**Long-range camera quadcopter: product brief**

**Who and why**
- A rental firm hires out 10-inch FPV quadcopters to film crews. Pilots fly by live analogue video.
- Hire units land hard and crash. The firm's technicians repair them between jobs.

**Volume and cost**
- 2,000 a year
- Build cost aim: 450 dollars, without battery

**Performance**
- Full thrust of 45 N at each rotor
- Total thrust of three times all-up weight for 10 s
- At least 20 minutes of gentle flight
- At most 900 g without battery

**Size**
- Fits a case 650 x 650 mm and 200 mm high, with propellers and antennas on and the battery off

**Must work with**
- The firm's battery: 22.2 V (25.2 V full), 9,000 mAh, 1.2 kg, 160 x 50 x 70 mm, carried on top. Its XT60 plug bears 60 A lasting and 120 A for 10 s
- A 19 mm camera with M2 side threads, set by hand anywhere from level to 40 degrees up
- A 5.8 GHz video transmitter, 30.5 x 30.5 mm M3 pattern, with a 188 mm SMA antenna
- A 915 MHz control receiver with a 144 mm dipole
- The firm's tracker board: four M2 holes on a 25.5 mm square, 8 mm high

**Use and repair**
- Dry weather, dusty ground, 0 to 40 °C
- A technician with hex keys and a soldering iron changes a bent arm within 30 minutes

**Maker**
- A small machine shop that also assembles electronics
- It has no equipment for cutting carbon laminate
- Final assembly is by a few people at benches

# The design

**Clearing the tail and the case**

1. **Rotor spacing.** The motors stand on a square with a 440 mm diagonal, 155.6 mm from each centreline. The 254 mm discs sweep 565 mm, so the aircraft fits its case without folding joints. The inner disc edges stay 155.6 - 127 = 28.6 mm off the centreline, clear of a battery 50 mm wide. A 380 mm diagonal leaves 7 mm, and the blades strike the battery. Filling the case takes about 560 mm, which lengthens each arm by 60 mm and raises its bending moment by over a third.

**A crash should cost one arm**

2. **Four separate arms.** A one-piece cross has fewer screws, but one bent arm scraps all of it. Tubes need clamps at both ends. I use flat arms, gripped between a 3 mm deck and a 3 mm bottom plate over their inner 60 mm. Two M3 screws hold each; a front arm also takes a standoff screw. The root slot opens inward, so an arm slides out past its electronics screw.

3. **Aluminium, hollowed from below.** Carbon sheet would be lighter, but the shop can't cut it. The arms are 7075-T6, 14 mm wide and 7.5 mm thick, with six bays under a 1.2 mm skin. The bays save about 1,070 mm² x 6.3 mm x 2.8 g/cm³ = 19 g an arm. That matters: 100 g more on 2.2 kg costs about 7% in hover power, or two minutes.

4. **Strength.** The weakest bay section is at its inner end, 156 mm from the motor. There 45 N gives 7,020 N mm x 4.1 mm / 346 mm⁴ = 83 MPa, against a yield of 500 MPa. Stiffness governs instead: I estimate 3.4 mm of lift at the motor, still to be measured.

**Turning 45 N of thrust into a motor**

5. **Direct drive.** Full thrust needs 0.9 N m at 14,500 rpm, or 1,370 W at the shaft. The ideal for this disc is 860 W, so the propeller needs 63% efficiency. A small geared motor could give the torque, but adds teeth to break. An outer-rotor motor does it directly: 0.0106 N m/A x 85 A = 0.9 N m, as long as its teeth don't saturate.

6. **Bought windings, own metalwork.** The wound stator, magnets and bearings are bought. Base, cap, ring and shaft suit the shop's lathes and mills, which serves the cost aim. The steel ring has a 1.5 mm wall. With 1.1 T in the gap it carries about 1.5 T; a 1 mm wall would reach 2.2 T and saturate.

7. **A rotor that comes out by one screw.** The 5.99 mm shaft slides in two shielded 6 x 12 x 4 mm bearings. A collar stops it downward. An M3 end screw, washer and O-ring hold it down and preload the bearings. The price is that full thrust passes through the O-ring and lifts the rotor by an estimated 0.1 to 0.25 mm, away from the coils.

8. **Propellers.** Three blades in PA6-GF30 are moulded in two hands, 4,000 of each a year. That volume carries two moulds.

**What the battery plug will pass**

9. **Current.** Rated torque, 0.45 N m, takes 43 A in the winding. At two-thirds duty that is 29 A from the pack, or 116 A for four motors. At 22.2 V the plug's 120 A therefore just covers half thrust on all four; below about 21.5 V that takes more. Full thrust on one takes 85 A. Three times the weight, 66 N, takes about 116 A x (66 / 90)^(3/2) = 73 A. The speed controller measures pack current, and its firmware is to hold that to 120 A for 10 s and to 60 A afterwards, while the flight controller's gives up climb before attitude. At 60 A the rotors still lift about 90 N x (60 / 116)^(2/3) = 58 N, 2.6 times the weight. Both pieces of firmware still have to be written.

**Boards, camera and aerials in a 25 mm bay**

10. **Bay height.** Two boards float on silicone dampers over the centre. The tallest items on them, two 16 mm capacitors, end 22.1 mm above the deck, so 25 mm standoffs leave 2.9 mm. The flight controller's four sockets have 8, 5, 4 and 3 ways, so the receiver's plug doesn't fit the transmitter's 9 V socket.

11. **Camera.** Two 2.5 mm side plates hold it by M2 screws, whose friction keeps the angle. The tracker's four holes are in the deck behind it.

12. **Tail.** An upright video antenna would stand 30 + 188 = 218 mm high, over the case limit. Leaning at 39 degrees above horizontal, it ends near 155 mm. One printed mount carries both antennas and anchors the battery leads. A mould for its undercuts would need slides, too dear for 2,000 a year.

13. **Battery.** A 3 mm rubber pad on the top plate keeps the pack 1.35 mm above the screw heads. A 350 mm strap holds it.

**Cables**

- Motor: three 16 AWG leads an arm, in a PVC cover. The motor base clamps their sleeve, so a pull doesn't reach the winding.
- Battery: two 12 AWG leads, soldered through the speed controller, then tied in front of the tail mount's saddle.
- Receiver: both leads are looped, so the top plate lifts with them plugged in.

**Making**

- Deck, bottom, top and camera plates: 6061-T6 sheet, routed and anodised
- Arms: 8 mm 7075-T6 plate, faced, pocketed and routed, in two hands
- Motor base and bell cap: 7075-T6, turned, milled, anodised
- Flux ring: S355 tube, turned, painted outside
- Shaft: stainless 420, turned, hardened, ground
- Standoffs and spacers: 6061-T6, turned and tapped
- Propellers: injection-moulded, then reamed
- Dampers: moulded silicone. Wire covers: extruded PVC, sawn. Battery pad: die-cut EPDM
- Tail mount: PA12 powder, printed
- Boards: FR4, placed and reflowed
- Bought: stators, magnets, bearings, O-rings, camera, radios, antennas, plugs, strap, screws

**Assembly**

1. Press twelve clinch nuts into the deck. Add arms, bottom plate and screws from below.
2. Fit standoffs, spacers and wire covers.
3. Build and balance the rotors, close the motors, and screw them on with their leads through the covers.
4. Fit the speed controller, solder the motor leads, and add the flight controller.
5. Fit transmitter, tail and camera.
6. Plug in the receiver and close the top plate. Add video antenna and strap.
7. Check directions and failsafe. Fit the balanced propellers last.

**Service**

To change an arm, unsolder its three motor leads, take out its screws, loosen the electronics screw and slide it out. The two rear standoffs have countersunk screws, which let the rear arms pass; each is then eased about a millimetre sideways past a transmitter screw's head. A front arm needs the nearest tracker screw taken out first. The motor then moves to a new arm with its own wire cover.

**Check against the brief**

- **45 N a rotor:** missed, by my estimate. The frame carries it. The stator teeth may saturate at 85 A; I estimate 0.82 N m, or about 41 N. Full thrust also needs 14,500 / 900 + 85 A x 0.078 ohm = 22.7 V, which only a well-charged battery gives. And 85² x 0.078 = 564 W heats the winding's 22 g of copper by about 65 °C a second, so it could last only seconds. The motor needs a longer stator with fewer, thicker turns, which eases all three; its length has to be worked out and tested, and it adds weight. The controller's heat at 85 A and the propeller's 63% also need a test.
- **Three times weight for 10 s:** to be tested. Half thrust on four rotors is 90 N, against 2.23 kg x 9.81 = 21.9 N, a ratio of 4.1.
- **20 minutes:** to be tested. Ideal hover power is 36 W a rotor. At 50% overall efficiency, with electronics, the pack gives 14 A; 80% of 9 Ah lasts 31 minutes.
- **900 g:** missed. The parts add up to about 1,030 g, before the longer stators and the fuse. I see no cheap way to save 130 g and whatever these add: does the firm accept the weight, if flight tests show the 20 minutes?
- **Case:** met, 565 x 565 x 155 mm.
- **Battery:** met for voltage, 25.2 V against the capacitors' 35 V, and for the XT60 plug. The pack sits on a 144 x 43 mm pad, and the strap has 100 mm beyond the 250 mm round it; its hold in a hard landing is open. The current limit depends on firmware.
- **Camera tilt:** met, from 15 degrees down to 59 up.
- **Transmitter, receiver, antennas:** met for fit, with transmitter posts on 30.5 mm, an SMA jack and a clip for the dipole's hub. Radio range beside a metal frame is to be tested.
- **Tracker:** met, with about 11 mm below the nearest lead.
- **Dust and 0 to 40 °C:** to be tested. The bearings are shielded; the boards are open.
- **Arm change in 30 minutes:** to be tested. Soldering takes most of it.
- **2,000 a year:** the processes suit it; shop hours are to be tested.
- **450 dollars:** not costed; parts and shop hours have to be priced before release. Bought stators, flat plates, sawn covers and the printed tail serve it.

An aluminium arm stays bent after a crash. Whether hard landings bend it too isn't shown: the aircraft has no legs and lands on the screw heads under its bottom plate. The firm has to name a drop height, for which arms, plates and strap are then worked out and tested. There is no fuse: pulling the plug isolates the aircraft, but a crash can short the leads before anyone reaches it. The positive lead needs a fuse beside the plug that carries 60 A lasting and 120 A for 10 s, and opens on a short; its type, and how it is joined to the lead and held, have to be worked out and tested. The firmware's current limit has to work first: without it, four motors at 85 A draw 340 A and can open the fuse in flight.

The model that follows still has the short stators and no fuse. I hold its release for both, for the current limit, for the costing, and for the firm's answers on weight and drop height.

design.py (build123d, millimetres) builds the pieces and their assembly, and ends with product, the parts list, where each made piece names the folder of its shop programs. Part 1 of 2:

FILE: design.py
"""10-inch FPV quadcopter. The nose points to -x, the aircraft's left side to -y."""

import math

from build123d import *


# ---------------------------------------------------------------- frame
# 45 N of thrust lifts a motor 3.4 mm and tilts it 1.8 deg (in carbon 2.8 and 1.4); arm and hub ring at 46 Hz (51), above the attitude loop.
# It takes about 100 MPa in the arm, which yields at 500, and 80 in deck and bottom plate, which yield at 275.
ARM_ALLOY, PLATE_ALLOY = "aluminium 7075-T6", "aluminium 6061-T6"
WHEELBASE = 440
ARM_REACH = WHEELBASE / 2
ARM_ANGLES = (225, 135, 45, 315)  # front left, front right, rear right, rear left
ARM_SIDES = (-1, 1, -1, 1)  # -1: the mirrored arm
ARM_T, ARM_W = 7.5, 14
BOTTOM_T, DECK_T, TOP_T, CAMERA_PLATE_T = 3, 3, 2, 2.5
BUTTON_HEAD_H = 1.65  # ISO 7380 M3
PAD_T = 3  # keeps the battery 1.35 above the screw heads
SUNK_HEAD_D, COUNTERSINK_D = 6.72, 6.9  # ISO 10642 M3, flush under the deck where a rear arm slides out
STANDOFF_D, STANDOFF_L, SPACER_L = 5, 25, 12
STANDOFF_THREAD_L, STANDOFF_DRILL_L = 7.5, 10.5

Z_BOTTOM = BUTTON_HEAD_H
Z_ARM = Z_BOTTOM + BOTTOM_T
Z_DECK = Z_ARM + ARM_T
Z_BAY = Z_DECK + DECK_T
Z_TOP = Z_BAY + STANDOFF_L
Z_ROOF = Z_TOP + TOP_T

M2, M3, M5 = 2, 3, 5
M3_TAP_DRILL = 2.5
M2_CLEAR, M3_CLEAR = 2.2, 3.2
PRESS_NUT_HOLE, PRESS_NUT_D, PRESS_NUT_H, PRESS_NUT_SHANK_L = 4.2, 6.3, 1.5, 0.9  # self-clinching nut M3
INSERT_D, INSERT_L = 4, 4  # heat-set insert M3
CUT_R = 1.3  # smallest inside corner of the routed plates, except the camera plates

SIDE_FLARE_R, END_FLARE_R = 46, 60  # the arm roots sweep into their neighbours
ROOT_START, ROOT_GAP, ROOT_SLOT_W = 11, 0.1, 3.4
LUG_REACH = 60
ARM_SCREWS = ((54, 0), (22, -9.5))  # along and across the arm
MOTOR_PCD = 19  # motor mount: 4 x M3 on a 19 circle
SHAFT_WINDOW_D = 13
MOTOR_PAD = ((-21, ARM_W / 2, 12), (-9, 12, 5), (-1, 10.5, 8), (7, 13.5, 6), (33, 0, 6))  # from the motor's axis: along, across, radius
TIP_WINDOW = ((12.5, 4.3, 1.7), (26.5, 0, 1.7))  # half, from the motor's axis

STACK_PITCH = 30.5  # flight stack and video transmitter: 30.5 x 30.5, M3
VTX_X = 68
SPARE_MOUNT_X, SPARE_MOUNT_PITCH = -54.5, 25.5  # free board mount in the nose: 25.5 x 25.5, M2
NOSE_POST, FRONT_POST, REAR_POST, TAIL_POST = (-89, 17), (-33, 20.5), (43, 19.5), (109, 15.5)
MOUNT_SCREW = (TAIL_POST[0], 8.5)  # draws the tail mount down on the deck

# Half outlines and windows: x, y, corner radius.
DECK_NOSE = ((-97.5, 22, 6), (-68, 19, 80), (-39, 21, 8))
DECK_TAIL = ((42, 30, 4), (49, 25, 4), (52, 20, 3), (60, 18, 10), (76, 18, 3), (80, 22, 3), (114, 20, 5))
DECK_WINDOWS = (
    ((-79, 3.5, 2), (-66, 3.5, 2), (-66, 9, 2), (-79, 9, 2)),
    ((-62, 3.5, 2), (-52, 3.5, 4), (-44, 8, 2), (-49, 12.5, 2), (-62, 10, 2)),
    ((-38.5, 2, 2), (-22, 2, 2), (-22, 12.5, 2), (-38.5, 12.5, 2)),
    ((57, 2.5, 2), (79, 2.5, 2), (79, 13.5, 3), (57, 13.5, 3)),
    ((88, 2.5, 2), (103, 2.5, 2), (103, 13, 3), (90, 15, 3)),
)
TOP_EDGE = ((-92.5, 5, 4), (-96.5, 11, 4), (-96, 22.5, 5), (-68, 20, 60), (-46, 22, 20), (-35, 25.5, 8), (-24, 23.5, 10), (-12, 25, 15),
            (12, 25, 20), (28, 22.5, 10), (44, 24.5, 8), (55, 23, 20), (86, 22, 30), (114, 19.5, 4), (114, 10.5, 3), (96, 6, 4))
TOP_SIDE_WINDOWS = (
    ((-19, 4, 2), (-2, 4, 2), (-13, 16, 2)),
    ((3, 4, 2), (20, 4, 2), (5, 17, 2)),
    ((55, 4, 2), (75, 4, 2), (60, 14, 2)),
)
TOP_MIDDLE_WINDOWS = (
    ((19, 0, 2), (26, -7, 2), (33, 0, 2), (26, 7, 2)),
    ((38, -3.5, 2), (50, -3.5, 2), (50, 3.5, 2), (38, 3.5, 2)),
)
TOP_NOSE_WINDOW = ((-82, 0, 3), (-77, -10, 2), (-64, 0, 2), (-77, 10, 2))
TOP_SLOT_X, TOP_SLOT_W = (-51, -31), 7
PAD_EDGE = ((TOP_SLOT_X[1], TOP_SLOT_W / 2, 3), (-48, TOP_SLOT_W / 2, 1), (-48, 13, 3), (-43, 17, 3), (-38, 14.5, 4), (-28, 14.5, 4), (-20, 21.5, 5),
            (33, 21, 3), (38, 14.5, 3), (48, 14.5, 3), (53, 20.5, 3), (96, 18.5, 3), (93, 8, 6))

ARM_SKIN, ARM_POCKET_R = 1.2, 1.6
BAYS, BAYS_FROM, BAYS_TO, BAY_WALLS = 6, 64, 198, (4, 1.2)  # the walls thin toward the motor, with the bending moment
BAY_RIB_T, BAY_RIB_LEAN = 1, 50  # the ribs zigzag, against twist
PAD_POCKET = ((-20.8, 5.8), (-11.5, 9.3))  # half, from the motor's axis
SCREW_RECESS, MOTOR_SEAT_T = (20, 19.6), 3.5  # round the heads of the motor screws, and what is left under the motor
ROOT_WINDOWS = (
    ((12.6, 3.3), (33.5, 3.3), (33.5, 15), (24.6, 22), (12.6, 10.2)),
    ((26, 1.8), (26, -13.6), (37, -7), (47, -3), (47, 1.8)),
    ((12.6, -3.3), (12.6, -10.2), (18.2, -15.8), (18.2, -3.3)),
)
PLATE_SKIN, PLATE_POCKET_R = 1, 2.2
HUB_POCKET = ((-16, 7), (-7, 16), (7, 16), (16, 7))  # half; a window in the bottom plate
LUG_POCKETS = (  # windows in the bottom plate
    ((-36, 30), (-30, 35.5), (-14, 27), (-14, 22), (-22, 17), (-28, 17), (-28, 24)),
    ((36, 30), (30, 35.5), (14, 27), (14, 22), (22, 17), (32, 17)),
)
BOTTOM_END_WINDOW = ((20.5, 11), (31, 13))  # half
DECK_MIDDLE_WINDOW = ((22, 12), (49, 12))  # half
DECK_MIDDLE_POCKETS = (((-95, 9), (-83.5, 9)), ((51, 10), (100, 10)))  # halves
TOP_POCKETS = (
    ((-28.5, 1.5), (36.5, 1.5), (36.5, 19.5), (10, 22.5), (-10, 22.5), (-28.5, 21)),
    ((51.5, 1.5), (90, 1.5), (90, 19), (51.5, 20.5)),
)
TOP_NOSE_POCKET = ((-83, 9.5), (-56, 9.5))  # half

# ---------------------------------------------------------------- camera
CAMERA_X, CAMERA_Z, CAMERA_TILT = -94.5, 29, 15
CAMERA_RANGE = (-15, 59)  # above the horizon; the top plate ends it either way
CAMERA_W, CAMERA_FRONT, CAMERA_BACK = 19, 4.5, 7  # 19 mm micro camera, M2 at the sides
CAMERA_SCREW_L, CAMERA_THREAD_L = 8, 5
LENS_D, LENS_NECK_D, LENS_REACH, LENS_HEAD_L, GLASS_D = 14, 12, 12, 5, 7
CAMERA_WASHER_T = 1.5
CAMERA_PLATE_Y = CAMERA_W / 2 + CAMERA_WASHER_T
CAMERA_PLATE_EDGE = ((-80, 0, 0), (-99.5, 0, 3), (-109, 5, 2.5), (-100, STANDOFF_L, 2), (-58, STANDOFF_L, 0), (-58, 20, 2), (-79, 18, 11))  # x, height over the deck, radius
TOP_TABS, DECK_TABS = (-88, -63), (-87,)
TAB_L, TAB_PLAY, TAB_SHORT, TAB_RELIEF_R = 5, 0.2, 0.2, 0.9
CAMERA_ARC_R, CAMERA_ARC = 6.5, (225, 75)  # slot for cameras with a second screw
CAMERA_SPARE_HOLE = 4.5

# ---------------------------------------------------------------- motor 3115, heights over the arm
BELL_D, MOTOR_H = 37, 46.5
BASE_T, SHOULDER_D, FOOT_D, SCALLOP_R = 5, 16.8, 6, 16
STATOR_D, STATOR_H, STATOR_BORE, Z_STATOR = 31, 15, 15, 8.5
Z_STATOR_TOP = Z_STATOR + STATOR_H
SLOTS, POLES = 12, 14
YOKE_D, TOOTH_W, SHOE_T, SLOT_OPENING = 18.6, 2.2, 1.1, 1.6
COIL_FROM, COIL_LAYERS, COIL_LAYER_T, END_TURN = 9.6, (4.6, 5.2, 5.8, 6.3), 1.1, 2.4
LEAD_R = 14  # where the three leads leave the winding
GUARD_R, GUARD_TAPER = 19.5, 15  # a bridge between the two inner feet roofs the leads where they pass under the bell, 1 below its edge
LEAD_WINDOW, LEAD_WAY_W, LEAD_WINDOW_R = (9, 15), 10.4, 2.1  # the leads come down behind the bridge, between these radii
BEARING_BORE, BEARING_D, BEARING_W = 6, 12, 4  # MR126ZZ
BEARING_SEAT_D = BEARING_D - 0.012  # N6
JOURNAL_D = BEARING_BORE - 0.01  # a sliding fit: the rotor goes in by hand, and the O-ring can preload the bearings
INNER_RING_D, OUTER_RING_BORE = 7.8, 8.2
Z_BEARINGS = (3, Z_STATOR_TOP - BEARING_W)
BASE_BORE = 10.5
BOND_GAP, LEAD_IN = 0.03, 0.3
AIR_GAP, MAGNET_T, MAGNET_SPAN = 0.25, 1.2, 19
RING_BORE, Z_RING, Z_RING_TOP = 34, 6, 25.5  # the wall carries the magnets' flux unsaturated
SKIRT_BORE, SKIRT_L = 35.2, 2  # below the magnets the bore flares, and leads them in
PRESS, RING_PRESS = 0.04, 0.08  # interference of shaft in cap and of plug in socket; of cap in ring
SPIGOT_BORE, RIB_H, NOTCH_SPAN = 32.3, 1.5, 19.5
Z_CAP_UNDER, Z_CAP_RIM, Z_SEAT, SEAT_D, RIM_CHAMFER = 26.3, 27.8, 30, 17, 0.5
SPOKES, SPOKE_W, WINDOW_IN_R, WINDOW_OUT_R, WINDOW_TURN, WINDOW_CHAMFER = 6, 2.2, 9.5, 16.6, -13, 0.35
Z_WINDOW = Z_CAP_UNDER - 0.1  # the windows end on a ledge of the spigot's wall
COIL_RELIEF, COIL_RELIEF_H = (9, 15), 0.7  # between these radii the spokes stand 1.1 above the end turns
TIP_CENTRE_D = 1.6  # centre hole in the shaft's tip
COLLAR_D, END_THREAD_L, END_DRILL_L = 7.8, 6.5, 9  # the collar stands on the upper inner ring, and is the rotor's stop downward
UNDERCUT_D, UNDERCUT_W = 5.7, 0.8  # under the collar, for the grinding wheel and the ring's corner
WASHER_D, WASHER_T = 9, 0.8  # ISO 7093 M3, screwed tight on the shaft's end
# An O-ring between that washer and the lower inner ring takes up the stack's tolerances, and draws the collar down with about 20 N (4 at the least).
# Full thrust squeezes it by a third, and lifts the rotor 0.1 to 0.25, away from coils and leads.
O_RING_CORD, O_RING_FITTED = 1, 0.75
Z_SHAFT, Z_COLLAR = Z_BEARINGS[0] - O_RING_FITTED, Z_BEARINGS[1] + BEARING_W
Z_SHAFT_STEP, Z_THREAD = Z_SEAT - 0.3, 36.5  # propeller seat: 5 mm pilot, M5

# ---------------------------------------------------------------- propeller 10 x 5 x 3
PROP_D, BLADES, HUB_D, HUB_H, HUB_EDGE_R, ROOT_BLEND_R = 254, 3, 17, 8, 0.6, 0.8
PROP_BORE, CORED_BORE, GATE_T = 5.03, 4.8, 1  # cored up to the gate's diaphragm, then reamed
HUB_POCKETS, HUB_POCKET_PCD, HUB_POCKET_D, HUB_POCKET_DEPTH = 6, 11, 2.8, 6
DRAFT = 1
TRAILING_LAND, CAMBER = 0.6, 0.05  # 45 N at 14,500 rpm
# radius, leading edge (y, z), trailing edge (y, z), thickness
BLADE = ((5, 6, 5.6, -6, 2, 3.2), (20, 8.5, 7.6, -8.7, 0.6, 2.7), (40, 10.4, 9, -10.2, 0.2, 2.2), (62, 11, 8.8, -8.9, 1.9, 1.9),
         (84, 10.5, 7.9, -6.5, 3.6, 1.6), (103, 9, 6.8, -4.4, 4.1, 1.4), (116, 6.8, 5.9, -3.1, 4.2, 1.2), (124, 4.1, 5.1, -2.1, 4.2, 1),
         (PROP_D / 2, 1.8, 4.7, -1.2, 4.2, 0.9))
BLADE_STEPS = 3  # sections from one station to the next
BLADE_ANGLES = (42.5, 72, 100.5, 13)
SPINS = (1, -1, 1, -1)  # 1: anticlockwise from above

# ---------------------------------------------------------------- motor leads
LEAD_D, LEAD_PITCH, CONDUCTOR_D = 3, 3.1, 1.5  # 16 AWG silicone
COVER_FROM, COVER_L, COVER_W, COVER_H, COVER_WALL, COVER_R = 82, 100, 11.6, 5.2, 0.8, 2  # 10 x 3.6 inside
Z_COVER_LEAD = Z_DECK + COVER_H / 2
SLEEVE_AT, SLEEVE_L, SLEEVE_WALL = 193.5, 12, 0.4
Z_LEAD = SLEEVE_WALL + LEAD_D / 2  # the sleeved leads lie on the arm
LEAD_SQUEEZE = 0.3  # the motor screws draw the base's bridge down on them by this much, which takes any pull off the winding
LEAD_WAY_H = 2 * Z_LEAD - LEAD_SQUEEZE

# ---------------------------------------------------------------- electronics
BOARD_T = 1.6
DAMPER_D, DAMPER_NECK_D, DAMPER_FLANGE_H = 7, 4.5, 3
DAMPER_H = 2 * DAMPER_FLANGE_H + BOARD_T
Z_DAMPER = Z_BAY + PRESS_NUT_H
Z_ESC = Z_DAMPER + DAMPER_FLANGE_H
Z_FC = Z_ESC + DAMPER_H
ESC_EDGE = ((-25.5, 22, 4), (26, 22, 4), (33, 16, 3), (48.5, 16, 3))
FC_W, FC_R, FC_GAP = 38, 3.75, 3.4  # the corner holes are open, for the dampers
PHASE_PADS, PHASE_PAD_Y = (2.9, 7.5, 11.8), 19.9
BATTERY_PAD, BATTERY_HOLE = (33, 4.6), 4  # the battery leads are soldered through the board
CAP_AT, CAP_D, CAP_L = (42.5, 10.5), 10, 16  # two cans stand on the board
SOCKET_DEPTH, SOCKET_H, SOCKET_ROOM, SOCKET_INSET, PLUG_HEAD_L = 4.25, 2.9, 3, 0.8, 2  # JST SH, 1 mm pitch
CONTROLLER_SOCKET_Y, HARNESS_Y, SIDE_SOCKET_Y = 1.8, 4.5, -6.5
# ways, mouth (x, y), board face, turn about z, 1 on top or -1 underneath
SOCKETS = {
    "controller": (8, (ESC_EDGE[0][0] + SOCKET_INSET, CONTROLLER_SOCKET_Y), Z_ESC + BOARD_T, 180, 1),
    "harness": (8, (SOCKET_INSET - FC_W / 2, HARNESS_Y), Z_FC + BOARD_T, 180, 1),
    "receiver": (4, (SOCKET_INSET - FC_W / 2, SIDE_SOCKET_Y), Z_FC + BOARD_T, 180, 1),
    "transmitter": (5, (FC_W / 2 - SOCKET_INSET, 0), Z_FC + BOARD_T, 0, 1),  # one way stays empty: no other lead fits the 9 V socket
    "camera": (3, (SOCKET_INSET - FC_W / 2, SIDE_SOCKET_Y), Z_FC, 180, -1),
}
PLUG_WAYS = sorted({ways for ways, *_ in SOCKETS.values()})
VTX_W, VTX_SINK_H, VTX_CAN, VTX_FINS = 36, 6.5, (34, 24, 3.2), 8
Z_VTX = Z_BAY + SPACER_L
MMCX_AT, MMCX_W, MMCX_BORE, MMCX_DEPTH = (VTX_X + VTX_W / 2 + 1.5, 10, Z_VTX + BOARD_T), 3.6, 2.4, 2.8  # mouth of the transmitter's MMCX jack
COAX_GRIP = 0.01
MMCX_PLUG_L, MMCX_FERRULE_D, MMCX_FERRULE_L = 4.6, 2.6, 5  # right-angle plug of the pigtail
RECEIVER_AT, RECEIVER_SIZE = (-46, -11.5), (18, 11, 5.5)
RECEIVER_FRONT = RECEIVER_AT[0] - RECEIVER_SIZE[0] / 2
UFL_AT, UFL_D, UFL_BORE, UFL_H, UFL_LEDGE = (-7, -3.8, -2), 2.6, 2, 1.9, 4.5  # U.FL socket under the receiver's bare end
BATTERY_LEAD_D = 4.4  # 12 AWG silicone
XT60_AT, XT60_RISE = (187, 0, 105.5), 50
XT60_W, XT60_T, XT60_L, XT60_COVER_L, XT60_PITCH, XT60_PIN_D, XT60_MOUTH = 16, 8, 14, 9.5, 7.2, 3.5, 8  # XT60
XT60_TONGUE, XT60_COVER_CHAMFER = (7, 1.2), 1  # the body reaches into a notch of its cover

# ---------------------------------------------------------------- tail and strap
ANTENNA_AT, ANTENNA_RISE = (115.5, 0, 30), 39
SMA_D, SMA_PITCH, SMA_HOLE, SMA_AF, SMA_THREAD_L, SMA_NUT_T, SMA_TAIL_L = 6.35, 0.706, 6.5, 8, 11, 2, 9  # SMA, 1/4-36
SMA_PLUG_FROM, SMA_PLUG_TO = 6, 23
ANTENNA_L, STEM_D, RADOME_D, RADOME_H, RADOME_CONE = 188, 3.8, 17.5, 12.5, 1.5
MOUNT_WALL, MOUNT_WALL_W, MOUNT_FLOOR, CHEEK_T, MOUNT_PLAY = 2.5, 14, 2, 5, 0.2
CHEEK_EDGE = ((104.5, Z_BAY, 0), (127, Z_BAY, 0), (121, 25, 3), (125, 31, 2), (114, Z_TOP - MOUNT_PLAY, 2), (104.5, Z_TOP - MOUNT_PLAY, 0))
DIPOLE_X, DIPOLE_Z, DIPOLE_SPAN, DIPOLE_HUB_D, DIPOLE_HUB_L, DIPOLE_WIRE_D, DIPOLE_TIP = 129, 19.5, 144, 5, 34.6, 1.2, (2.2, 16)
SMA_POCKET_H, COAX_WAY = 1.5, 3
BOSS_D, BOSS_H = 7.4, 6  # round the inserts
GUIDE_X, GUIDE_T, GUIDE_ARM, GUIDE_SLOT, GUIDE_WALL = 91, 4, 3, 9.4, 2  # saddle for the battery leads, which the top plate closes
Z_BATTERY_LEAD = Z_VTX + BOARD_T + VTX_CAN[2] + BATTERY_LEAD_D / 2 + 0.6
TIE_W, TIE_T, TIE_HEAD = 2.5, 1, 4.4
CLIP_D, CLIP_L, CLIP_END_T = 2 * (DIPOLE_Z - Z_BAY), 38, 1.5
LIP_L, LIP_BORE, LIP_MOUTH = 5, 4.85, 4.5  # two pairs of short lips grip the dipole's soft hub
STRAP_L = 350  # 250 round a 6S 9,000 mAh pack, pad and plate, and 90 of hook and loop beyond the buckle
STRAP_W, STRAP_T, STRAP_X, STRAP_SKEW = 23, 1.5, 13, -0.45
Z_STRAP = Z_TOP - STRAP_T / 2
STRAP_FRONT = ((30, 41.5), (30, 48), (25.5, 59), (18, 72), (7, 84), (-3, 88), (-12.5, 84.5), (-20, 75.5), (-24, 60), (-25.8, 43))  # y, z
STRAP_REAR = ((28.5, 41), (28.5, 46), (25, 56), (18, 67), (9, 77), (-2, 82), (-11, 78.5), (-18, 69), (-22.5, 56), (-25, 43))
STRAP_UNDER = ((-25.8, 37), (-25.5, 33), (-23.8, 31.5), (-22.2, 33), (-21.6, 36.2), (-19.8, 38.5), (-17, 39.3), *[(y, Z_STRAP) for y in (-13, -8, 0, 12, 20, 25)])
STRAP_FLAP_FROM = 0.04  # share of the loop: the free end lies back on it from the buckle, with its tail under the plate
STRAP_SEAM = (0.34, 0.37)  # where the hook tape is sewn to the loop tape
BUCKLE_AT, BUCKLE_WIRE_D = (29.8, 44), 1.6

UP = (Align.CENTER, Align.CENTER, Align.MIN)
DOWN = (Align.CENTER, Align.CENTER, Align.MAX)
HEAD_DOWN = Rot(180, 0, 0)


def polar(r, angle):
    return r * math.cos(math.radians(angle)), r * math.sin(math.radians(angle))


def on_arm(arm, along, across):
    """x, y of a point that is given in the sizes of an arm."""
    (ax, ay), (bx, by) = polar(along, ARM_ANGLES[arm]), polar(across * ARM_SIDES[arm], ARM_ANGLES[arm] + 90)
    return ax + bx, ay + by


def pair(point):
    return [(point[0], -point[1]), (point[0], point[1])]


def square(x, pitch=STACK_PITCH):
    return [(x + i * pitch / 2, j * pitch / 2) for i in (-1, 1) for j in (-1, 1)]


def flipped(corners):
    return [(x, -y, r) for x, y, r in reversed(corners)]


def both_sides(half):
    return [*half, *flipped([c for c in half if c[1]])]


def rounded(points, r=PLATE_POCKET_R):
    return [(x, y, r) for x, y in points]


def from_motor(corners):
    return [(ARM_REACH + u, v, r) for u, v, r in corners]


def profile(corners):
    """A sketch through corners (x, y, radius), which faces +z."""
    corners = list(corners)
    if sum(a[0] * b[1] - a[1] * b[0] for a, b in zip(corners, corners[1:] + corners[:1])) < 0:
        corners.reverse()
    points, bends = [Vector(x, y) for x, y, _ in corners], []
    for k, (corner, (_, _, r)) in enumerate(zip(points, corners)):
        back, on = (points[k - 1] - corner).normalized(), (points[(k + 1) % len(points)] - corner).normalized()
        half = math.radians(back.get_angle(on)) / 2
        leg = r / math.tan(half)
        bends.append((corner + back * leg, r and corner + (back + on).normalized() * (r / math.sin(half) - r), corner + on * leg))
    with BuildSketch() as sketch:
        with BuildLine():
            for k, (start, middle, end) in enumerate(bends):
                Line(bends[k - 1][2], start)
                if corners[k][2]:
                    ThreePointArc(start, middle, end)
        make_face()
    return sketch.sketch


def paired_pockets(outlines):
    """Each outline on both sides of the aircraft."""
    return [profile(corners) for points in outlines for corners in (rounded(points), flipped(rounded(points)))]


def middle_pocket(half):
    return profile(both_sides(rounded(half)))


def section(points):
    """The half section (radius, z) of a round piece."""
    with BuildSketch(Plane.XZ) as sketch:
        Polygon(*points, align=None)
    return sketch.sketch


ARM_NUTS = [on_arm(arm, *screw) for arm in range(4) for screw in ARM_SCREWS]
STACK, VTX_POSTS = square(0), square(VTX_X)
POSTS = [*pair(NOSE_POST), *pair(TAIL_POST), *pair(REAR_POST), *pair(FRONT_POST)]
FRONT_POST_ON_ARM = ((FRONT_POST[1] - FRONT_POST[0]) / math.sqrt(2), -(FRONT_POST[0] + FRONT_POST[1]) / math.sqrt(2))
MOTOR_HOLES = [polar(MOTOR_PCD / 2, 45 + 90 * k) for k in range(4)]
CROTCH = ARM_W / math.sqrt(2)  # where the edges of two arms would cross
TAB_SLOT_W = CAMERA_PLATE_T + TAB_PLAY
TAB_Y = CAMERA_PLATE_Y + CAMERA_PLATE_T / 2


# ================================================================ frame
def arm_pockets():
    """The bays along the shank, and the pocket in front of the motor."""
    def inside(x):
        return ARM_W / 2 - BAY_WALLS[0] + (BAY_WALLS[0] - BAY_WALLS[1]) * (x - BAYS_FROM) / (BAYS_TO - BAYS_FROM)

    def rib_face(k, way):
        """Of rib k, toward the motor (1) or the root (-1). The end walls stand square."""
        x, slope, half_rib = BAYS_FROM + k * (BAYS_TO - BAYS_FROM) / BAYS, 0, 0
        if 0 < k < BAYS:
            slope, half_rib = (-1) ** k * math.tan(math.radians(BAY_RIB_LEAN)), BAY_RIB_T / 2 / math.cos(math.radians(BAY_RIB_LEAN))
        ends = [(x + way * half_rib + side * slope * inside(x), side) for side in (way, -way)]
        return [(u, side * inside(u)) for u, side in ends]

    bays = [profile(rounded(rib_face(k, 1) + rib_face(k + 1, -1), ARM_POCKET_R)) for k in range(BAYS)]
    return [*bays, profile(both_sides(from_motor(rounded(PAD_POCKET, ARM_POCKET_R))))]


def screw_recess():
    with BuildSketch() as recess:
        with Locations((ARM_REACH, 0)):
            RectangleRounded(*SCREW_RECESS, PLATE_POCKET_R)
    return recess.sketch


def make_arm():
    half, gap = ARM_W / 2, ROOT_GAP * math.sqrt(2)
    with BuildPart() as arm:
        with BuildSketch() as plan:
            # the root sweeps out on either side, and is trimmed to the quarter that is this arm's
            add(profile([(-half, half, 0), (-half, 2 * END_FLARE_R, 0), (half, 2 * END_FLARE_R, 0), (half, half, END_FLARE_R), *both_sides(from_motor(MOTOR_PAD)),
                         (half, -half, SIDE_FLARE_R), (half, -2 * SIDE_FLARE_R, 0), (-half, -2 * SIDE_FLARE_R, 0)]))
            Polygon((ROOT_START, ROOT_START - gap), (ROOT_START, gap - ROOT_START), (WHEELBASE, gap - WHEELBASE), (WHEELBASE, WHEELBASE - gap),
                    align=None, mode=Mode.INTERSECT)
            SlotCenterToCenter(STACK_PITCH * math.sqrt(2), ROOT_SLOT_W, mode=Mode.SUBTRACT)  # clears the stack screw
            fillet([v for v in plan.vertices() if v.X < 30 and abs(v.Y) > 2 * ROOT_SLOT_W or v.X < ROOT_START + 1], 0.8)
            with Locations(*ARM_SCREWS, FRONT_POST_ON_ARM, *[(ARM_REACH + u, v) for u, v in MOTOR_HOLES]):
                Circle(M3_CLEAR / 2, mode=Mode.SUBTRACT)
            with Locations((ARM_REACH, 0)):
                Circle(SHAFT_WINDOW_D / 2, mode=Mode.SUBTRACT)
            add(profile(both_sides(from_motor(TIP_WINDOW))), mode=Mode.SUBTRACT)
            add([profile(rounded(window, ARM_POCKET_R)) for window in ROOT_WINDOWS], mode=Mode.SUBTRACT)
        extrude(amount=ARM_T)
        with BuildSketch():
            add(arm_pockets())
        extrude(amount=ARM_T - ARM_SKIN, mode=Mode.SUBTRACT)
        extrude(screw_recess(), ARM_T - MOTOR_SEAT_T, mode=Mode.SUBTRACT)
    return arm.part


def make_mirrored_arm():
    with BuildPart() as arm:
        add(make_arm())
        mirror(about=Plane.XZ, mode=Mode.REPLACE)
    return arm.part


def make_bottom_plate():
    corners = []
    for arm in range(4):
        flare = END_FLARE_R if arm % 2 == 0 else SIDE_FLARE_R
        ends = [on_arm(arm, 2 * LUG_REACH, side * ARM_SIDES[arm] * ARM_W / 2) for side in (1, -1)]
        corners += [(*ends[0], 0), (*ends[1], 0), (*polar(CROTCH, ARM_ANGLES[arm] - 45), flare)]
    with BuildPart() as plate:
        with BuildSketch() as plan:
            add(profile(corners))
            Rectangle(2 * LUG_REACH, 2 * LUG_REACH, rotation=45, mode=Mode.INTERSECT)
            fillet([v for v in plan.vertices() if abs(v.X) + abs(v.Y) > (LUG_REACH - 1) * math.sqrt(2)], 1)
            with Locations(*ARM_NUTS, *STACK, *pair(FRONT_POST)):
                Circle(M3_CLEAR / 2, mode=Mode.SUBTRACT)
            add([middle_pocket(HUB_POCKET), *paired_pockets(LUG_POCKETS)], mode=Mode.SUBTRACT)
            with PolarLocations(0, 2):
                add(middle_pocket(BOTTOM_END_WINDOW), mode=Mode.SUBTRACT)
        extrude(amount=BOTTOM_T)
    return plate.part


def deck_pockets():
    return [*map(middle_pocket, (HUB_POCKET, *DECK_MIDDLE_POCKETS)), *paired_pockets(LUG_POCKETS)]


def make_deck():
    lugs = [(*on_arm(1, LUG_REACH, ARM_W / 2), 2), (*on_arm(1, LUG_REACH, -ARM_W / 2), 2), (0, CROTCH, SIDE_FLARE_R),
            (*on_arm(2, LUG_REACH, -ARM_W / 2), 2), (*on_arm(2, LUG_REACH, ARM_W / 2), 2)]
    with BuildPart() as deck:
        with BuildSketch():
            add(profile(both_sides([*DECK_NOSE, *lugs, *DECK_TAIL])))
            for window in DECK_WINDOWS:
                add([profile(window), profile(flipped(window))], mode=Mode.SUBTRACT)
            add(middle_pocket(DECK_MIDDLE_WINDOW), mode=Mode.SUBTRACT)
            with Locations(*[p for x in DECK_TABS for p in pair((x, TAB_Y))]):
                SlotCenterToCenter(TAB_L - 2 * TAB_PLAY, TAB_SLOT_W, mode=Mode.SUBTRACT)
            with Locations(*ARM_NUTS, *STACK):
                Circle(PRESS_NUT_HOLE / 2, mode=Mode.SUBTRACT)
            with Locations(*POSTS, *VTX_POSTS, *pair(MOUNT_SCREW)):
                Circle(M3_CLEAR / 2, mode=Mode.SUBTRACT)
            with Locations(*square(SPARE_MOUNT_X, SPARE_MOUNT_PITCH)):
                Circle(M2_CLEAR / 2, mode=Mode.SUBTRACT)
        extrude(amount=DECK_T)
        with BuildSketch():
            add(deck_pockets())
        extrude(amount=DECK_T - PLATE_SKIN, mode=Mode.SUBTRACT)
        with Locations(*[Pos(x, y) * HEAD_DOWN for x, y in pair(REAR_POST)]):
            CounterSinkHole(M3_CLEAR / 2, COUNTERSINK_D / 2, counter_sink_angle=90)
    return deck.part


def top_windows():
    """The windows that top plate and battery pad share."""
    return [profile(w) for w in (*TOP_SIDE_WINDOWS, *map(flipped, TOP_SIDE_WINDOWS), *TOP_MIDDLE_WINDOWS)]


def top_pockets():
    return [middle_pocket(TOP_NOSE_POCKET), *paired_pockets(TOP_POCKETS)]


def make_top_plate():
    with BuildPart() as plate:
        with BuildSketch():
            add(profile(both_sides(TOP_EDGE)))
            add([*top_windows(), profile(TOP_NOSE_WINDOW)], mode=Mode.SUBTRACT)
            with Locations((sum(TOP_SLOT_X) / 2, 0)):
                RectangleRounded(TOP_SLOT_X[1] - TOP_SLOT_X[0], TOP_SLOT_W, 3, mode=Mode.SUBTRACT)
            with Locations(*[p for x in TOP_TABS for p in pair((x, TAB_Y))]):
                SlotCenterToCenter(TAB_L - 2 * TAB_PLAY, TAB_SLOT_W, mode=Mode.SUBTRACT)
            with Locations(*POSTS):
                Circle(M3_CLEAR / 2, mode=Mode.SUBTRACT)
        extrude(amount=TOP_T)
        with BuildSketch():
            add(top_pockets())
        extrude(amount=TOP_T - PLATE_SKIN, mode=Mode.SUBTRACT)
    return plate.part


def make_battery_pad():
    with BuildPart() as pad:
        with BuildSketch():
            add(profile(both_sides(PAD_EDGE)))
            add(top_windows(), mode=Mode.SUBTRACT)
        extrude(amount=PAD_T)
    return pad.part


def make_camera_plate():
    """Lies flat: x as in the aircraft, y is the height over the deck."""
    pivot = (CAMERA_X, CAMERA_Z - Z_BAY)
    tabs = [(x, STANDOFF_L, TOP_T - TAB_SHORT) for x in TOP_TABS] + [(x, 0, TAB_SHORT - DECK_T) for x in DECK_TABS]
    with BuildPart() as plate:
        with BuildSketch():
            add(profile(CAMERA_PLATE_EDGE))
            for x, y, height in tabs:
                with Locations((x, y + height / 2)):
                    Rectangle(TAB_L, abs(height))
                with Locations(*[(x + side * (TAB_L / 2 + TAB_RELIEF_R), y) for side in (-1, 1)]):
                    Circle(TAB_RELIEF_R, mode=Mode.SUBTRACT)  # lets the tab seat on its shoulders
            with Locations(pivot, (CAMERA_X - CAMERA_SPARE_HOLE, pivot[1])):
                Circle(M2_CLEAR / 2, mode=Mode.SUBTRACT)
            with BuildLine(mode=Mode.PRIVATE):
                arc = CenterArc(pivot, CAMERA_ARC_R, *CAMERA_ARC)
            SlotArc(arc, M2_CLEAR, mode=Mode.SUBTRACT)
        extrude(amount=CAMERA_PLATE_T)
    return plate.part


def make_post(length, tapped):
    r = STANDOFF_D / 2
    with BuildPart() as post:
        Cylinder(r, length, align=UP)
        chamfer(post.edges().filter_by(GeomType.CIRCLE), LEAD_IN)
        if 2 * tapped >= length:
            Hole(M3 / 2)
        else:
            point = M3_TAP_DRILL / 2 / math.tan(math.radians(59))
            hole = [(0, 0), (M3 / 2, 0), (M3 / 2, tapped), (M3_TAP_DRILL / 2, tapped), (M3_TAP_DRILL / 2, STANDOFF_DRILL_L), (0, STANDOFF_DRILL_L + point)]
            for points in (hole, [(x, length - z) for x, z in hole]):
                revolve(section(points), Axis.Z, mode=Mode.SUBTRACT)
    return post.part


def make_standoff():
    return make_post(STANDOFF_L, STANDOFF_THREAD_L)


def make_transmitter_spacer():
    return make_post(SPACER_L, SPACER_L)


def cover_section(wall):
    w, r = COVER_W / 2 - wall, COVER_R - wall
    return both_ends([(w, wall, 0.3), (w, COVER_H - wall, r)])


def both_ends(half):
    return [*half, *[(-x, y, r) for x, y, r in reversed(half)]]


def make_wire_cover():
    with BuildPart() as cover:
        with BuildSketch(Plane.YZ):
            add(profile(cover_section(0)))
            add(profile(cover_section(COVER_WALL)), mode=Mode.SUBTRACT)
        extrude(amount=COVER_L)
    return cover.part


ANTENNA_PLACE = Pos(*ANTENNA_AT) * Rot(0, 90 - ANTENNA_RISE, 0)


def make_tail_mount():
    """Slides down between the two tail standoffs and is screwed to the deck. It holds both antennas and takes the pull on the battery leads."""
    post_y, cheek_x, top = TAIL_POST[1], CHEEK_EDGE[0][0], Z_TOP - MOUNT_PLAY
    inside, saddle = post_y - CHEEK_T, Z_BATTERY_LEAD - BATTERY_LEAD_D / 2 - MOUNT_PLAY
    trough, loose = CLIP_L / 2 - CLIP_END_T, DIPOLE_HUB_D + MOUNT_PLAY
    with BuildPart() as mount:
        with BuildSketch(Plane.XZ.offset(post_y), Plane.XZ.offset(CHEEK_T - post_y)):
            add(profile(CHEEK_EDGE))
        extrude(amount=-CHEEK_T)
        with Locations(((cheek_x + DIPOLE_X) / 2, 0, Z_BAY)):
            Box(DIPOLE_X - cheek_x, 2 * post_y, MOUNT_FLOOR, align=UP)
        with Locations(*[(x, y, top) for x, y in pair(((GUIDE_X + cheek_x) / 2, inside + GUIDE_ARM / 2))]):
            Box(cheek_x - GUIDE_X, GUIDE_ARM, GUIDE_T, align=DOWN)
        with BuildSketch(Plane.YZ.offset(GUIDE_X)):
            with Locations((0, top)):
                Rectangle(2 * (inside + GUIDE_ARM), GUIDE_T, align=(Align.CENTER, Align.MAX))
            for width, floor, r, mode in ((GUIDE_SLOT + 2 * GUIDE_WALL, saddle - GUIDE_WALL, 2 + GUIDE_WALL, Mode.ADD), (GUIDE_SLOT, saddle, 2, Mode.SUBTRACT)):
                add(profile(both_ends([(width / 2, floor, r), (width / 2, top, 0)])), mode=mode)
        extrude(amount=GUIDE_T)
        with Locations(*[(x, y, Z_BAY) for x, y in pair(MOUNT_SCREW)]):
            Cylinder(BOSS_D / 2, BOSS_H, align=UP)
            Cylinder(INSERT_D / 2, INSERT_L, align=UP, mode=Mode.SUBTRACT)
            Cylinder(M3_CLEAR / 2, BOSS_H, align=UP, mode=Mode.SUBTRACT)
        with Locations(ANTENNA_PLACE):
            Box(MOUNT_WALL_W, 2 * post_y - CHEEK_T, MOUNT_WALL, align=UP)
            Cylinder(SMA_HOLE / 2, MOUNT_WALL, align=UP, mode=Mode.SUBTRACT)
        with BuildSketch(Plane(ANTENNA_PLACE)):  # the pocket keeps the jack from turning
            Circle(MOUNT_WALL_W / 2 - 0.5)
            RegularPolygon(SMA_AF / 2 + MOUNT_PLAY, 6, major_radius=False, mode=Mode.SUBTRACT)
        extrude(amount=-SMA_POCKET_H)
        with BuildSketch(Plane.XZ):
            with Locations((DIPOLE_X, DIPOLE_Z)):
                Circle(CLIP_D / 2)
                Rectangle(CLIP_D / 2, CLIP_D / 2, align=(Align.MAX, Align.MAX))
        extrude(amount=CLIP_L / 2, both=True)
        # the dipole drops into a trough between two end walls, and snaps under the lips next to them
        for bore, mouth, reach in ((loose, loose, trough - LIP_L), (LIP_BORE, LIP_MOUTH, trough), (DIPOLE_WIRE_D + 0.6, DIPOLE_WIRE_D + 0.6, CLIP_L)):
            with BuildSketch(Plane.XZ):
                with Locations((DIPOLE_X, DIPOLE_Z)):
                    Circle(bore / 2)
                    add(profile(both_ends([(mouth / 2, 0, 0), (mouth / 2, CLIP_D / 3, 0), (mouth / 2 + 1, CLIP_D / 3 + 2, 0)])))
            extrude(amount=reach, both=True, mode=Mode.SUBTRACT)
        with Locations((DIPOLE_X, 0, DIPOLE_Z - COAX_WAY / 2)):  # its feeder leaves by this slot
            Box(CLIP_D / 2 + 1, COAX_WAY, CLIP_D, align=(Align.MAX, Align.CENTER, Align.MIN), mode=Mode.SUBTRACT)
        with Locations(*[(x, y, Z_BAY) for x, y in pair(TAIL_POST)]):
            Cylinder(STANDOFF_D / 2 + MOUNT_PLAY, STANDOFF_L, align=UP, mode=Mode.SUBTRACT)
    return mount.part


# ================================================================ motor
def base_plan():
    """Four feet, with a scallop between each two; the lead guard runs out from the two on -x."""
    foot, reach = MOTOR_HOLES[0][0], FOOT_D / 2 + SCALLOP_R
    scallop = foot + math.sqrt(reach ** 2 - foot ** 2)
    touch = (foot + (scallop - foot) * FOOT_D / 2 / reach, foot * SCALLOP_R / reach)
    flank = Vector(MOTOR_HOLES[1]) + Vector(polar(FOOT_D / 2, 90 + GUARD_TAPER))
    far = flank - Vector(polar(GUARD_R, GUARD_TAPER))
    with BuildLine() as quarter:
        ThreePointArc((touch[0], -touch[1]), (scallop - SCALLOP_R, 0), touch)
        ThreePointArc(touch, polar((MOTOR_PCD + FOOT_D) / 2, 45), touch[::-1])
    with BuildSketch() as plan:
        make_face([edge.rotate(Axis.Z, 90 * k) for k in range(4) for edge in quarter.edges()])
        add(profile(both_sides([(-foot, foot, 0), (flank.X, flank.Y, 0), (far.X, far.Y, 0)])))
        Circle(GUARD_R, mode=Mode.INTERSECT)
    return plan.sketch


def lead_window():
    return profile(both_sides([(-r, LEAD_WAY_W / 2, LEAD_WINDOW_R) for r in LEAD_WINDOW]))


def make_motor_base():
    tube, seat, bore, c = STATOR_BORE / 2 - BOND_GAP, BEARING_SEAT_D / 2, BASE_BORE / 2, LEAD_IN
    lower, upper = Z_BEARINGS[0] + BEARING_W, Z_BEARINGS[1]
    with BuildPart() as base:
        extrude(base_plan(), BASE_T)
        revolve(section([(0, BASE_T), (SHOULDER_D / 2, BASE_T), (SHOULDER_D / 2, Z_STATOR), (tube, Z_STATOR), (tube, Z_STATOR_TOP - c),
                         (tube - c, Z_STATOR_TOP), (0, Z_STATOR_TOP)]), Axis.Z)
        revolve(section([(0, 0), (seat + c, 0), (seat, c), (seat, lower), (bore, lower), (bore, upper), (seat, upper), (seat, Z_STATOR_TOP - c),
                         (seat + c, Z_STATOR_TOP), (0, Z_STATOR_TOP)]), Axis.Z, mode=Mode.SUBTRACT)  # two bearing seats
        extrude(lead_window(), BASE_T, mode=Mode.SUBTRACT)
        with Locations((-sum(LEAD_WINDOW) / 2, 0)):
            Box(GUARD_R, LEAD_WAY_W, LEAD_WAY_H, align=(Align.MAX, Align.CENTER, Align.MIN), mode=Mode.SUBTRACT)
        with Locations(*MOTOR_HOLES):
            Cylinder(M3 / 2, BASE_T, align=UP, mode=Mode.SUBTRACT)
    return base.part


def make_stator_core():
    with BuildPart() as core:
        with BuildSketch():
            Circle(STATOR_D / 2)
            Circle(STATOR_D / 2 - SHOE_T, mode=Mode.SUBTRACT)
            with PolarLocations(STATOR_D / 2, SLOTS, 180 / SLOTS):
                Rectangle(4 * SHOE_T, SLOT_OPENING, mode=Mode.SUBTRACT)
            with PolarLocations((STATOR_D - SHOE_T) / 2, SLOTS):
                Rectangle((STATOR_D - YOKE_D) / 2, TOOTH_W, align=(Align.MAX, Align.CENTER))
            Circle(YOKE_D / 2)
            Circle(STATOR_BORE / 2, mode=Mode.SUBTRACT)
        extrude(amount=STATOR_H)
    return core.part


def make_stator_winding():
    """Twelve coils, the links between them, and the sleeved joints of the three leads, which reach down through the base's window."""
    with BuildPart() as coil:
        for k, width in enumerate(COIL_LAYERS):
            with BuildSketch(Plane.YZ.offset(COIL_FROM + k * COIL_LAYER_T)):
                with Locations((0, STATOR_H / 2)):
                    SlotOverall(STATOR_H + 2 * END_TURN - 0.4 * (len(COIL_LAYERS) - 1 - k), width, rotation=90)
                    Rectangle(TOOTH_W, STATOR_H, mode=Mode.SUBTRACT)
            extrude(amount=COIL_LAYER_T)
    with BuildPart() as winding:
        with PolarLocations(0, SLOTS):
            add(coil.part)
        with BuildSketch(Plane.XY.offset(-END_TURN - 0.4)):
            Circle(COIL_FROM + 2.6 * COIL_LAYER_T)
            Circle(COIL_FROM + 2.2 * COIL_LAYER_T, mode=Mode.SUBTRACT)
        extrude(amount=1.2)
        joint_foot = Z_LEAD - CONDUCTOR_D / 2 - Z_STATOR
        with Locations((-LEAD_R, 0, joint_foot)):
            Box(3, 2 * LEAD_PITCH + CONDUCTOR_D, 0.4 - END_TURN - joint_foot, align=(Align.MIN, Align.CENTER, Align.MIN))
    return winding.part


def make_ring(outside, bore, height):
    with BuildPart() as ring:
        Cylinder(outside / 2, height, align=UP)
        Hole(bore / 2)
    return ring.part


def make_bearing_inner():
    return make_ring(INNER_RING_D, BEARING_BORE, BEARING_W)


def make_bearing_outer():
    return make_ring(BEARING_D, OUTER_RING_BORE, BEARING_W)


def make_flux_ring():
    inner, outer = RING_BORE / 2, BELL_D / 2
    with BuildPart() as ring:
        revolve(section([(SKIRT_BORE / 2, Z_RING), (outer - LEAD_IN, Z_RING), (outer, Z_RING + LEAD_IN), (outer, Z_RING_TOP), (inner + LEAD_IN, Z_RING_TOP),
                         (inner, Z_RING_TOP - LEAD_IN), (inner, Z_RING + SKIRT_L)]), Axis.Z)
    return ring.part


def make_magnet():
    inner = STATOR_D / 2 + AIR_GAP
    with BuildPart() as magnet:
        with BuildSketch(Plane.XZ.rotated((0, 0, -MAGNET_SPAN / 2))):
            with Locations((inner, 0)):
                Rectangle(MAGNET_T, STATOR_H, align=(Align.MIN, Align.MIN))
        revolve(axis=Axis.Z, revolution_arc=MAGNET_SPAN)
    return magnet.part

def cap_window():
    """One cooling window, about +x."""
    apex = SPOKE_W / 2 / math.sin(math.pi / SPOKES)
    far = polar(BELL_D, 180 / SPOKES)
    with BuildSketch() as window:
        Polygon((apex, 0), (apex + far[0], -far[1]), (apex + far[0], far[1]), align=None)
        Circle(WINDOW_OUT_R, mode=Mode.INTERSECT)
        Rectangle(2 * WINDOW_IN_R, BELL_D, mode=Mode.SUBTRACT)
        fillet(window.vertices(), CUT_R + 0.1)
    return window.sketch


def make_bell_cap():
    bore, spigot, outer, c = BEARING_BORE / 2, (RING_BORE + RING_PRESS) / 2, BELL_D / 2, LEAD_IN
    foot, (relief_in, relief_out), roof = Z_STATOR_TOP - RIB_H, COIL_RELIEF, Z_CAP_UNDER + COIL_RELIEF_H
    with BuildPart() as cap:
        revolve(section([(bore, Z_SEAT), (SEAT_D / 2, Z_SEAT), (outer - RIM_CHAMFER, Z_CAP_RIM), (outer, Z_CAP_RIM - RIM_CHAMFER), (outer, Z_RING_TOP),
                         (spigot, Z_RING_TOP), (spigot, foot + c), (spigot - c, foot), (SPIGOT_BORE / 2, foot), (SPIGOT_BORE / 2, Z_CAP_UNDER),
                         (relief_out, Z_CAP_UNDER), (relief_out, roof), (relief_in, roof), (relief_in, Z_CAP_UNDER),
                         (bore + c, Z_CAP_UNDER), (bore, Z_CAP_UNDER + c)]), Axis.Z)
        with BuildSketch(Plane.XY.offset(Z_WINDOW)):
            with PolarLocations(0, SPOKES, WINDOW_TURN):
                add(cap_window())
        extrude(amount=Z_SEAT - Z_WINDOW, mode=Mode.SUBTRACT)
        crown = cap.faces().filter_by(GeomType.CONE).sort_by(SortBy.AREA)[-1]
        chamfer([edge for wire in crown.inner_wires() if len(wire.edges()) > 2 for edge in wire.edges()], WINDOW_CHAMFER)
        with BuildSketch(Plane.XY.offset(foot)):  # the ribs that are left space the magnets
            with PolarLocations(0, POLES):
                Polygon(*[polar(r, a * NOTCH_SPAN / 2) for r, a in ((WINDOW_IN_R, -1), (BELL_D, -1), (BELL_D, 1), (WINDOW_IN_R, 1))], align=None)
        extrude(amount=RIB_H, mode=Mode.SUBTRACT)
    return cap.part


def make_motor_shaft():
    journal, seat, nose, centre, c = JOURNAL_D / 2, (BEARING_BORE + PRESS) / 2, M5 / 2, TIP_CENTRE_D / 2, LEAD_IN
    point = M3_TAP_DRILL / 2 / math.tan(math.radians(59))
    with BuildPart() as shaft:
        revolve(section([(M3 / 2, Z_SHAFT), (journal - c, Z_SHAFT), (journal, Z_SHAFT + c), (journal, Z_COLLAR - UNDERCUT_W),
                         (UNDERCUT_D / 2, Z_COLLAR - UNDERCUT_W), (UNDERCUT_D / 2, Z_COLLAR), (COLLAR_D / 2, Z_COLLAR),
                         (COLLAR_D / 2, Z_CAP_UNDER), (seat, Z_CAP_UNDER), (seat, Z_SHAFT_STEP - c), (seat - c, Z_SHAFT_STEP), (nose, Z_SHAFT_STEP),
                         (nose, MOTOR_H - 2 * c), (nose - 2 * c, MOTOR_H), (centre, MOTOR_H), (0, MOTOR_H - centre), (0, Z_SHAFT + END_DRILL_L + point),
                         (M3_TAP_DRILL / 2, Z_SHAFT + END_DRILL_L), (M3_TAP_DRILL / 2, Z_SHAFT + END_THREAD_L), (M3 / 2, Z_SHAFT + END_THREAD_L)]), Axis.Z)
    return shaft.part


# ================================================================ propeller
def camber_point(row, share, lift=0.0):
    """The point at that share of the chord from the leading edge, lift above the camber line."""
    r, lead_y, lead_z, trail_y, trail_z, _ = row
    arch = 4 * CAMBER * (lead_y - trail_y) * share * (1 - share)
    return Vector(r, lead_y + (trail_y - lead_y) * share, lead_z + (trail_z - lead_z) * share + arch + lift)


def airfoil(row):
    shares = (1, 0.8, 0.55, 0.3, 0.13, 0.035)
    fullness = (0, 0.42, 0.82, 1, 0.82, 0.3)
    halves = [(TRAILING_LAND + (row[5] - TRAILING_LAND) * f) / 2 for f in fullness]
    points = [*[camber_point(row, s, h) for s, h in zip(shares, halves)], camber_point(row, 0),
              *[camber_point(row, s, -h) for s, h in zip(shares[::-1], halves[::-1])]]
    steps = (0, 2, 4.5, 7, 8.7, 9.8, 10.6)
    skin = Edge.make_spline(points, parameters=[*steps, *[2 * steps[-1] - s for s in steps[-2::-1]]])
    return Face(Wire([skin, Edge.make_line(points[-1], points[0])]))


def blade_rows():
    """Sections at even steps along fair curves through the stations."""
    curves = [Edge.make_spline([(row[0], *row[k:k + 2]) for row in BLADE], parameters=list(range(len(BLADE)))).geom_adaptor() for k in (1, 3, 5)]
    for k in range(BLADE_STEPS * (len(BLADE) - 1) + 1):
        lead, trail, thickness = [Vector(curve.Value(k / BLADE_STEPS)) for curve in curves]
        yield *lead, trail.Y, trail.Z, thickness.Y


def blade():
    with BuildPart() as lofted:
        loft([airfoil(row) for row in blade_rows()])
    return lofted.part


def make_propeller(spin, bored=True):
    """As moulded, a diaphragm closes the top of the cored bore: the gate, which feeds all three blades alike."""
    lean = math.tan(math.radians(DRAFT))
    hub, pocket = HUB_D / 2, HUB_POCKET_D / 2
    with BuildPart() as propeller:
        revolve(section([(0, 0), (hub - lean * HUB_H / 2, 0), (hub, HUB_H / 2), (hub - lean * HUB_H / 2, HUB_H), (0, HUB_H)]), Axis.Z)
        fillet(propeller.edges().sort_by(Axis.Z)[-1], HUB_EDGE_R)
        with PolarLocations(0, BLADES):
            add(blade())
        fillet([edge for edge in propeller.edges().filter_by(GeomType.BSPLINE) if abs(math.hypot(*tuple(edge @ 0.5)[:2]) - hub) < 0.1], ROOT_BLEND_R)
        with PolarLocations(HUB_POCKET_PCD / 2, HUB_POCKETS):
            Cone(pocket, pocket - lean * HUB_POCKET_DEPTH, HUB_POCKET_DEPTH, align=UP, mode=Mode.SUBTRACT)
        Cylinder(CORED_BORE / 2, HUB_H - GATE_T, align=UP, mode=Mode.SUBTRACT)
        if bored:
            Hole(PROP_BORE / 2)
        if spin < 0:
            mirror(about=Plane.XZ, mode=Mode.REPLACE)
    return propeller.part


def make_propeller_ccw():
    return make_propeller(1)


def make_propeller_cw():
    return make_propeller(-1)


# ================================================================ boards and dampers
def make_board(outline, gap=0):
    with BuildPart() as board:
        with BuildSketch():
            add(profile(outline))
            if gap:
                with PolarLocations(STACK_PITCH / math.sqrt(2), 4, 45):
                    Rectangle(DAMPER_D, gap, align=(Align.MIN, Align.CENTER), mode=Mode.SUBTRACT)
            with Locations(*STACK):
                Circle(DAMPER_NECK_D / 2, mode=Mode.SUBTRACT)
        extrude(amount=BOARD_T)
    return board.part


def make_speed_controller():
    return make_board(both_sides(ESC_EDGE))


def make_flight_controller():
    return make_board(both_sides([(-FC_W / 2, FC_W / 2, FC_R), (FC_W / 2, FC_W / 2, FC_R)]), FC_GAP)


def make_damper():
    with BuildPart() as damper:
        Cylinder(DAMPER_D / 2, DAMPER_H, align=UP)
        fillet(damper.edges().filter_by(GeomType.CIRCLE), 1)
        with BuildSketch(Plane.XY.offset(DAMPER_FLANGE_H)):
            Circle(DAMPER_D)
            Circle(DAMPER_NECK_D / 2, mode=Mode.SUBTRACT)
        extrude(amount=BOARD_T, mode=Mode.SUBTRACT)
        Hole(M3 / 2)
    return damper.part


# ================================================================ bought parts
def make_button_screw(length):
    """ISO 7380 M3."""
    with BuildPart() as screw:
        with BuildSketch(Plane.XZ):
            with BuildLine():
                Polyline((1.3, BUTTON_HEAD_H), (0, BUTTON_HEAD_H), (0, -length), (1.15, -length), (M3 / 2, 0.35 - length), (M3 / 2, 0), (2.85, 0), (2.85, 0.25))
                RadiusArc((2.85, 0.25), (1.3, BUTTON_HEAD_H), -3)
            make_face()
        revolve(axis=Axis.Z)
        with BuildSketch(Plane.XY.offset(BUTTON_HEAD_H)):
            RegularPolygon(1, 6, major_radius=False)
        extrude(amount=-1.1, mode=Mode.SUBTRACT)
    return screw.part


def make_camera_screw():
    """ISO 4762 M2."""
    with BuildPart() as screw:
        revolve(section([(0, -CAMERA_SCREW_L), (0.75, -CAMERA_SCREW_L), (1, 0.25 - CAMERA_SCREW_L), (1, 0), (1.9, 0), (1.9, 1.8), (1.7, 2), (0, 2)]), Axis.Z)
        with BuildSketch(Plane.XY.offset(2)):
            RegularPolygon(0.75, 6, major_radius=False)
        extrude(amount=-1.1, mode=Mode.SUBTRACT)
    return screw.part


def make_sunk_screw(length):
    """ISO 10642 M3."""
    with BuildPart() as screw:
        revolve(section([(0, 0), (0, -length), (1.2, -length), (M3 / 2, 0.3 - length), (M3 / 2, (M3 - SUNK_HEAD_D) / 2), (SUNK_HEAD_D / 2, 0)]), Axis.Z)
        with BuildSketch():
            RegularPolygon(1, 6, major_radius=False)
        extrude(amount=-1.1, mode=Mode.SUBTRACT)
    return screw.part


def make_press_nut():
    """Clinched into the deck after anodising. Its serrated ring and undercut aren't drawn"""
    with BuildPart() as nut:
        Cylinder(PRESS_NUT_D / 2, PRESS_NUT_H, align=UP)
        Cylinder(PRESS_NUT_HOLE / 2, PRESS_NUT_SHANK_L, align=DOWN)
        Hole(M3 / 2)
    return nut.part


def make_o_ring():
    """Drawn round, so that it reaches into washer and bearing by its squeeze."""
    with BuildPart() as ring:
        Torus((BEARING_BORE + O_RING_CORD) / 2, O_RING_CORD / 2)
    return ring.part


def make_insert():
    with BuildPart() as insert:
        Cylinder(INSERT_D / 2, INSERT_L, align=DOWN)
        Hole(M3 / 2)
    return insert.part


def make_lock_nut(thread, flats, hexagon, height, flange=0):
    with BuildPart() as nut:
        with BuildSketch():
            RegularPolygon(flats / 2, 6, major_radius=False)
        extrude(amount=hexagon)
        Cylinder(0.47 * flats, height, align=UP)
        fillet(nut.edges().sort_by(Axis.Z)[-1], 0.4)
        if flange:
            revolve(section([(0, 0), (flange / 2, 0), (flange / 2, 0.8), (flats / 2, 1.6), (0, 1.6)]), Axis.Z)
        Hole(thread / 2)
    return nut.part


def make_camera():
    """Looks along -x; the origin lies on the tilt axis."""
    with BuildPart() as camera:
        with BuildSketch(Plane.YZ.offset(-CAMERA_FRONT)):
            RectangleRounded(CAMERA_W, CAMERA_W, 2.5)
        extrude(amount=CAMERA_FRONT + CAMERA_BACK)
        chamfer(camera.faces().sort_by(Axis.X)[0].edges(), 1.2)
        ahead = Plane((0, 0, 0), z_dir=(-1, 0, 0))
        with Locations(ahead):
            Cylinder(LENS_NECK_D / 2, LENS_REACH, align=UP)
        with Locations(ahead.offset(LENS_REACH)):
            Cylinder(LENS_D / 2, LENS_HEAD_L, align=DOWN)
            Cone(GLASS_D / 2, LENS_D / 2 - 1.5, 0.8, align=DOWN, mode=Mode.SUBTRACT)
            Cylinder(GLASS_D / 2, 1.8, align=DOWN, mode=Mode.SUBTRACT)
        with Locations(Plane.XZ.offset(CAMERA_W / 2), Plane.XZ.offset(CAMERA_THREAD_L - CAMERA_W / 2)):
            Cylinder(M2 / 2, CAMERA_THREAD_L, align=DOWN, mode=Mode.SUBTRACT)
        with Locations((CAMERA_BACK, 0, 0)):
            Box(2, 6, 3, align=(Align.MIN, Align.CENTER, Align.CENTER))  # lead plug
    return camera.part


def make_camera_lens():
    with BuildPart() as lens:
        with BuildSketch(Plane.XZ):
            with BuildLine():
                Polyline((0, 1.7), (0, 0), (GLASS_D / 2, 0), (GLASS_D / 2, 1))
                RadiusArc((GLASS_D / 2, 1), (0, 1.7), -9.5)
            make_face()
        revolve(axis=Axis.Z)
    return lens.part


def make_video_transmitter():
    with BuildPart() as vtx:
        with BuildSketch():
            RectangleRounded(VTX_W + 1, VTX_W + 1, 3)
        extrude(amount=BOARD_T)
        with BuildSketch():
            Rectangle(VTX_W - 2, VTX_W - 2)
            with Locations(*STACK):
                Rectangle(8, 8, mode=Mode.SUBTRACT)
        extrude(amount=-VTX_SINK_H)
        with Locations((0, 0, -VTX_SINK_H)):
            with GridLocations(2.6, 0, VTX_FINS, 1):
                Box(1.4, VTX_W, VTX_SINK_H - 1.5, align=UP, mode=Mode.SUBTRACT)
        with Locations((0, 0, BOARD_T)):
            Box(*VTX_CAN, align=UP)
        with Locations((0, -VTX_W / 2 + 3, BOARD_T)):
            with GridLocations(9, 0, 2, 1):
                Box(7, 5, 3, align=UP)  # channel button and its display
        with Locations(*STACK):
            Hole(M3_CLEAR / 2)
        with Locations(Plane((MMCX_AT[0] - VTX_X, MMCX_AT[1], BOARD_T), x_dir=(0, 1, 0), z_dir=(1, 0, 0))):
            Box(MMCX_W, MMCX_W, MMCX_PLUG_L, align=DOWN)
            Cylinder(MMCX_BORE / 2, MMCX_DEPTH, align=DOWN, mode=Mode.SUBTRACT)
    return vtx.part


def make_pigtail_plug():
    """MMCX; it mates along -x, and its lead leaves downward."""
    with BuildPart() as plug:
        with Locations(Plane.YZ):
            Box(MMCX_W, MMCX_W, MMCX_PLUG_L, align=UP)
            Cylinder((MMCX_BORE + COAX_GRIP) / 2, MMCX_DEPTH, align=DOWN)
        with Locations((MMCX_PLUG_L - MMCX_W / 2, 0, 0)):
            Cylinder(MMCX_FERRULE_D / 2, MMCX_FERRULE_L, align=DOWN)
    return plug.part
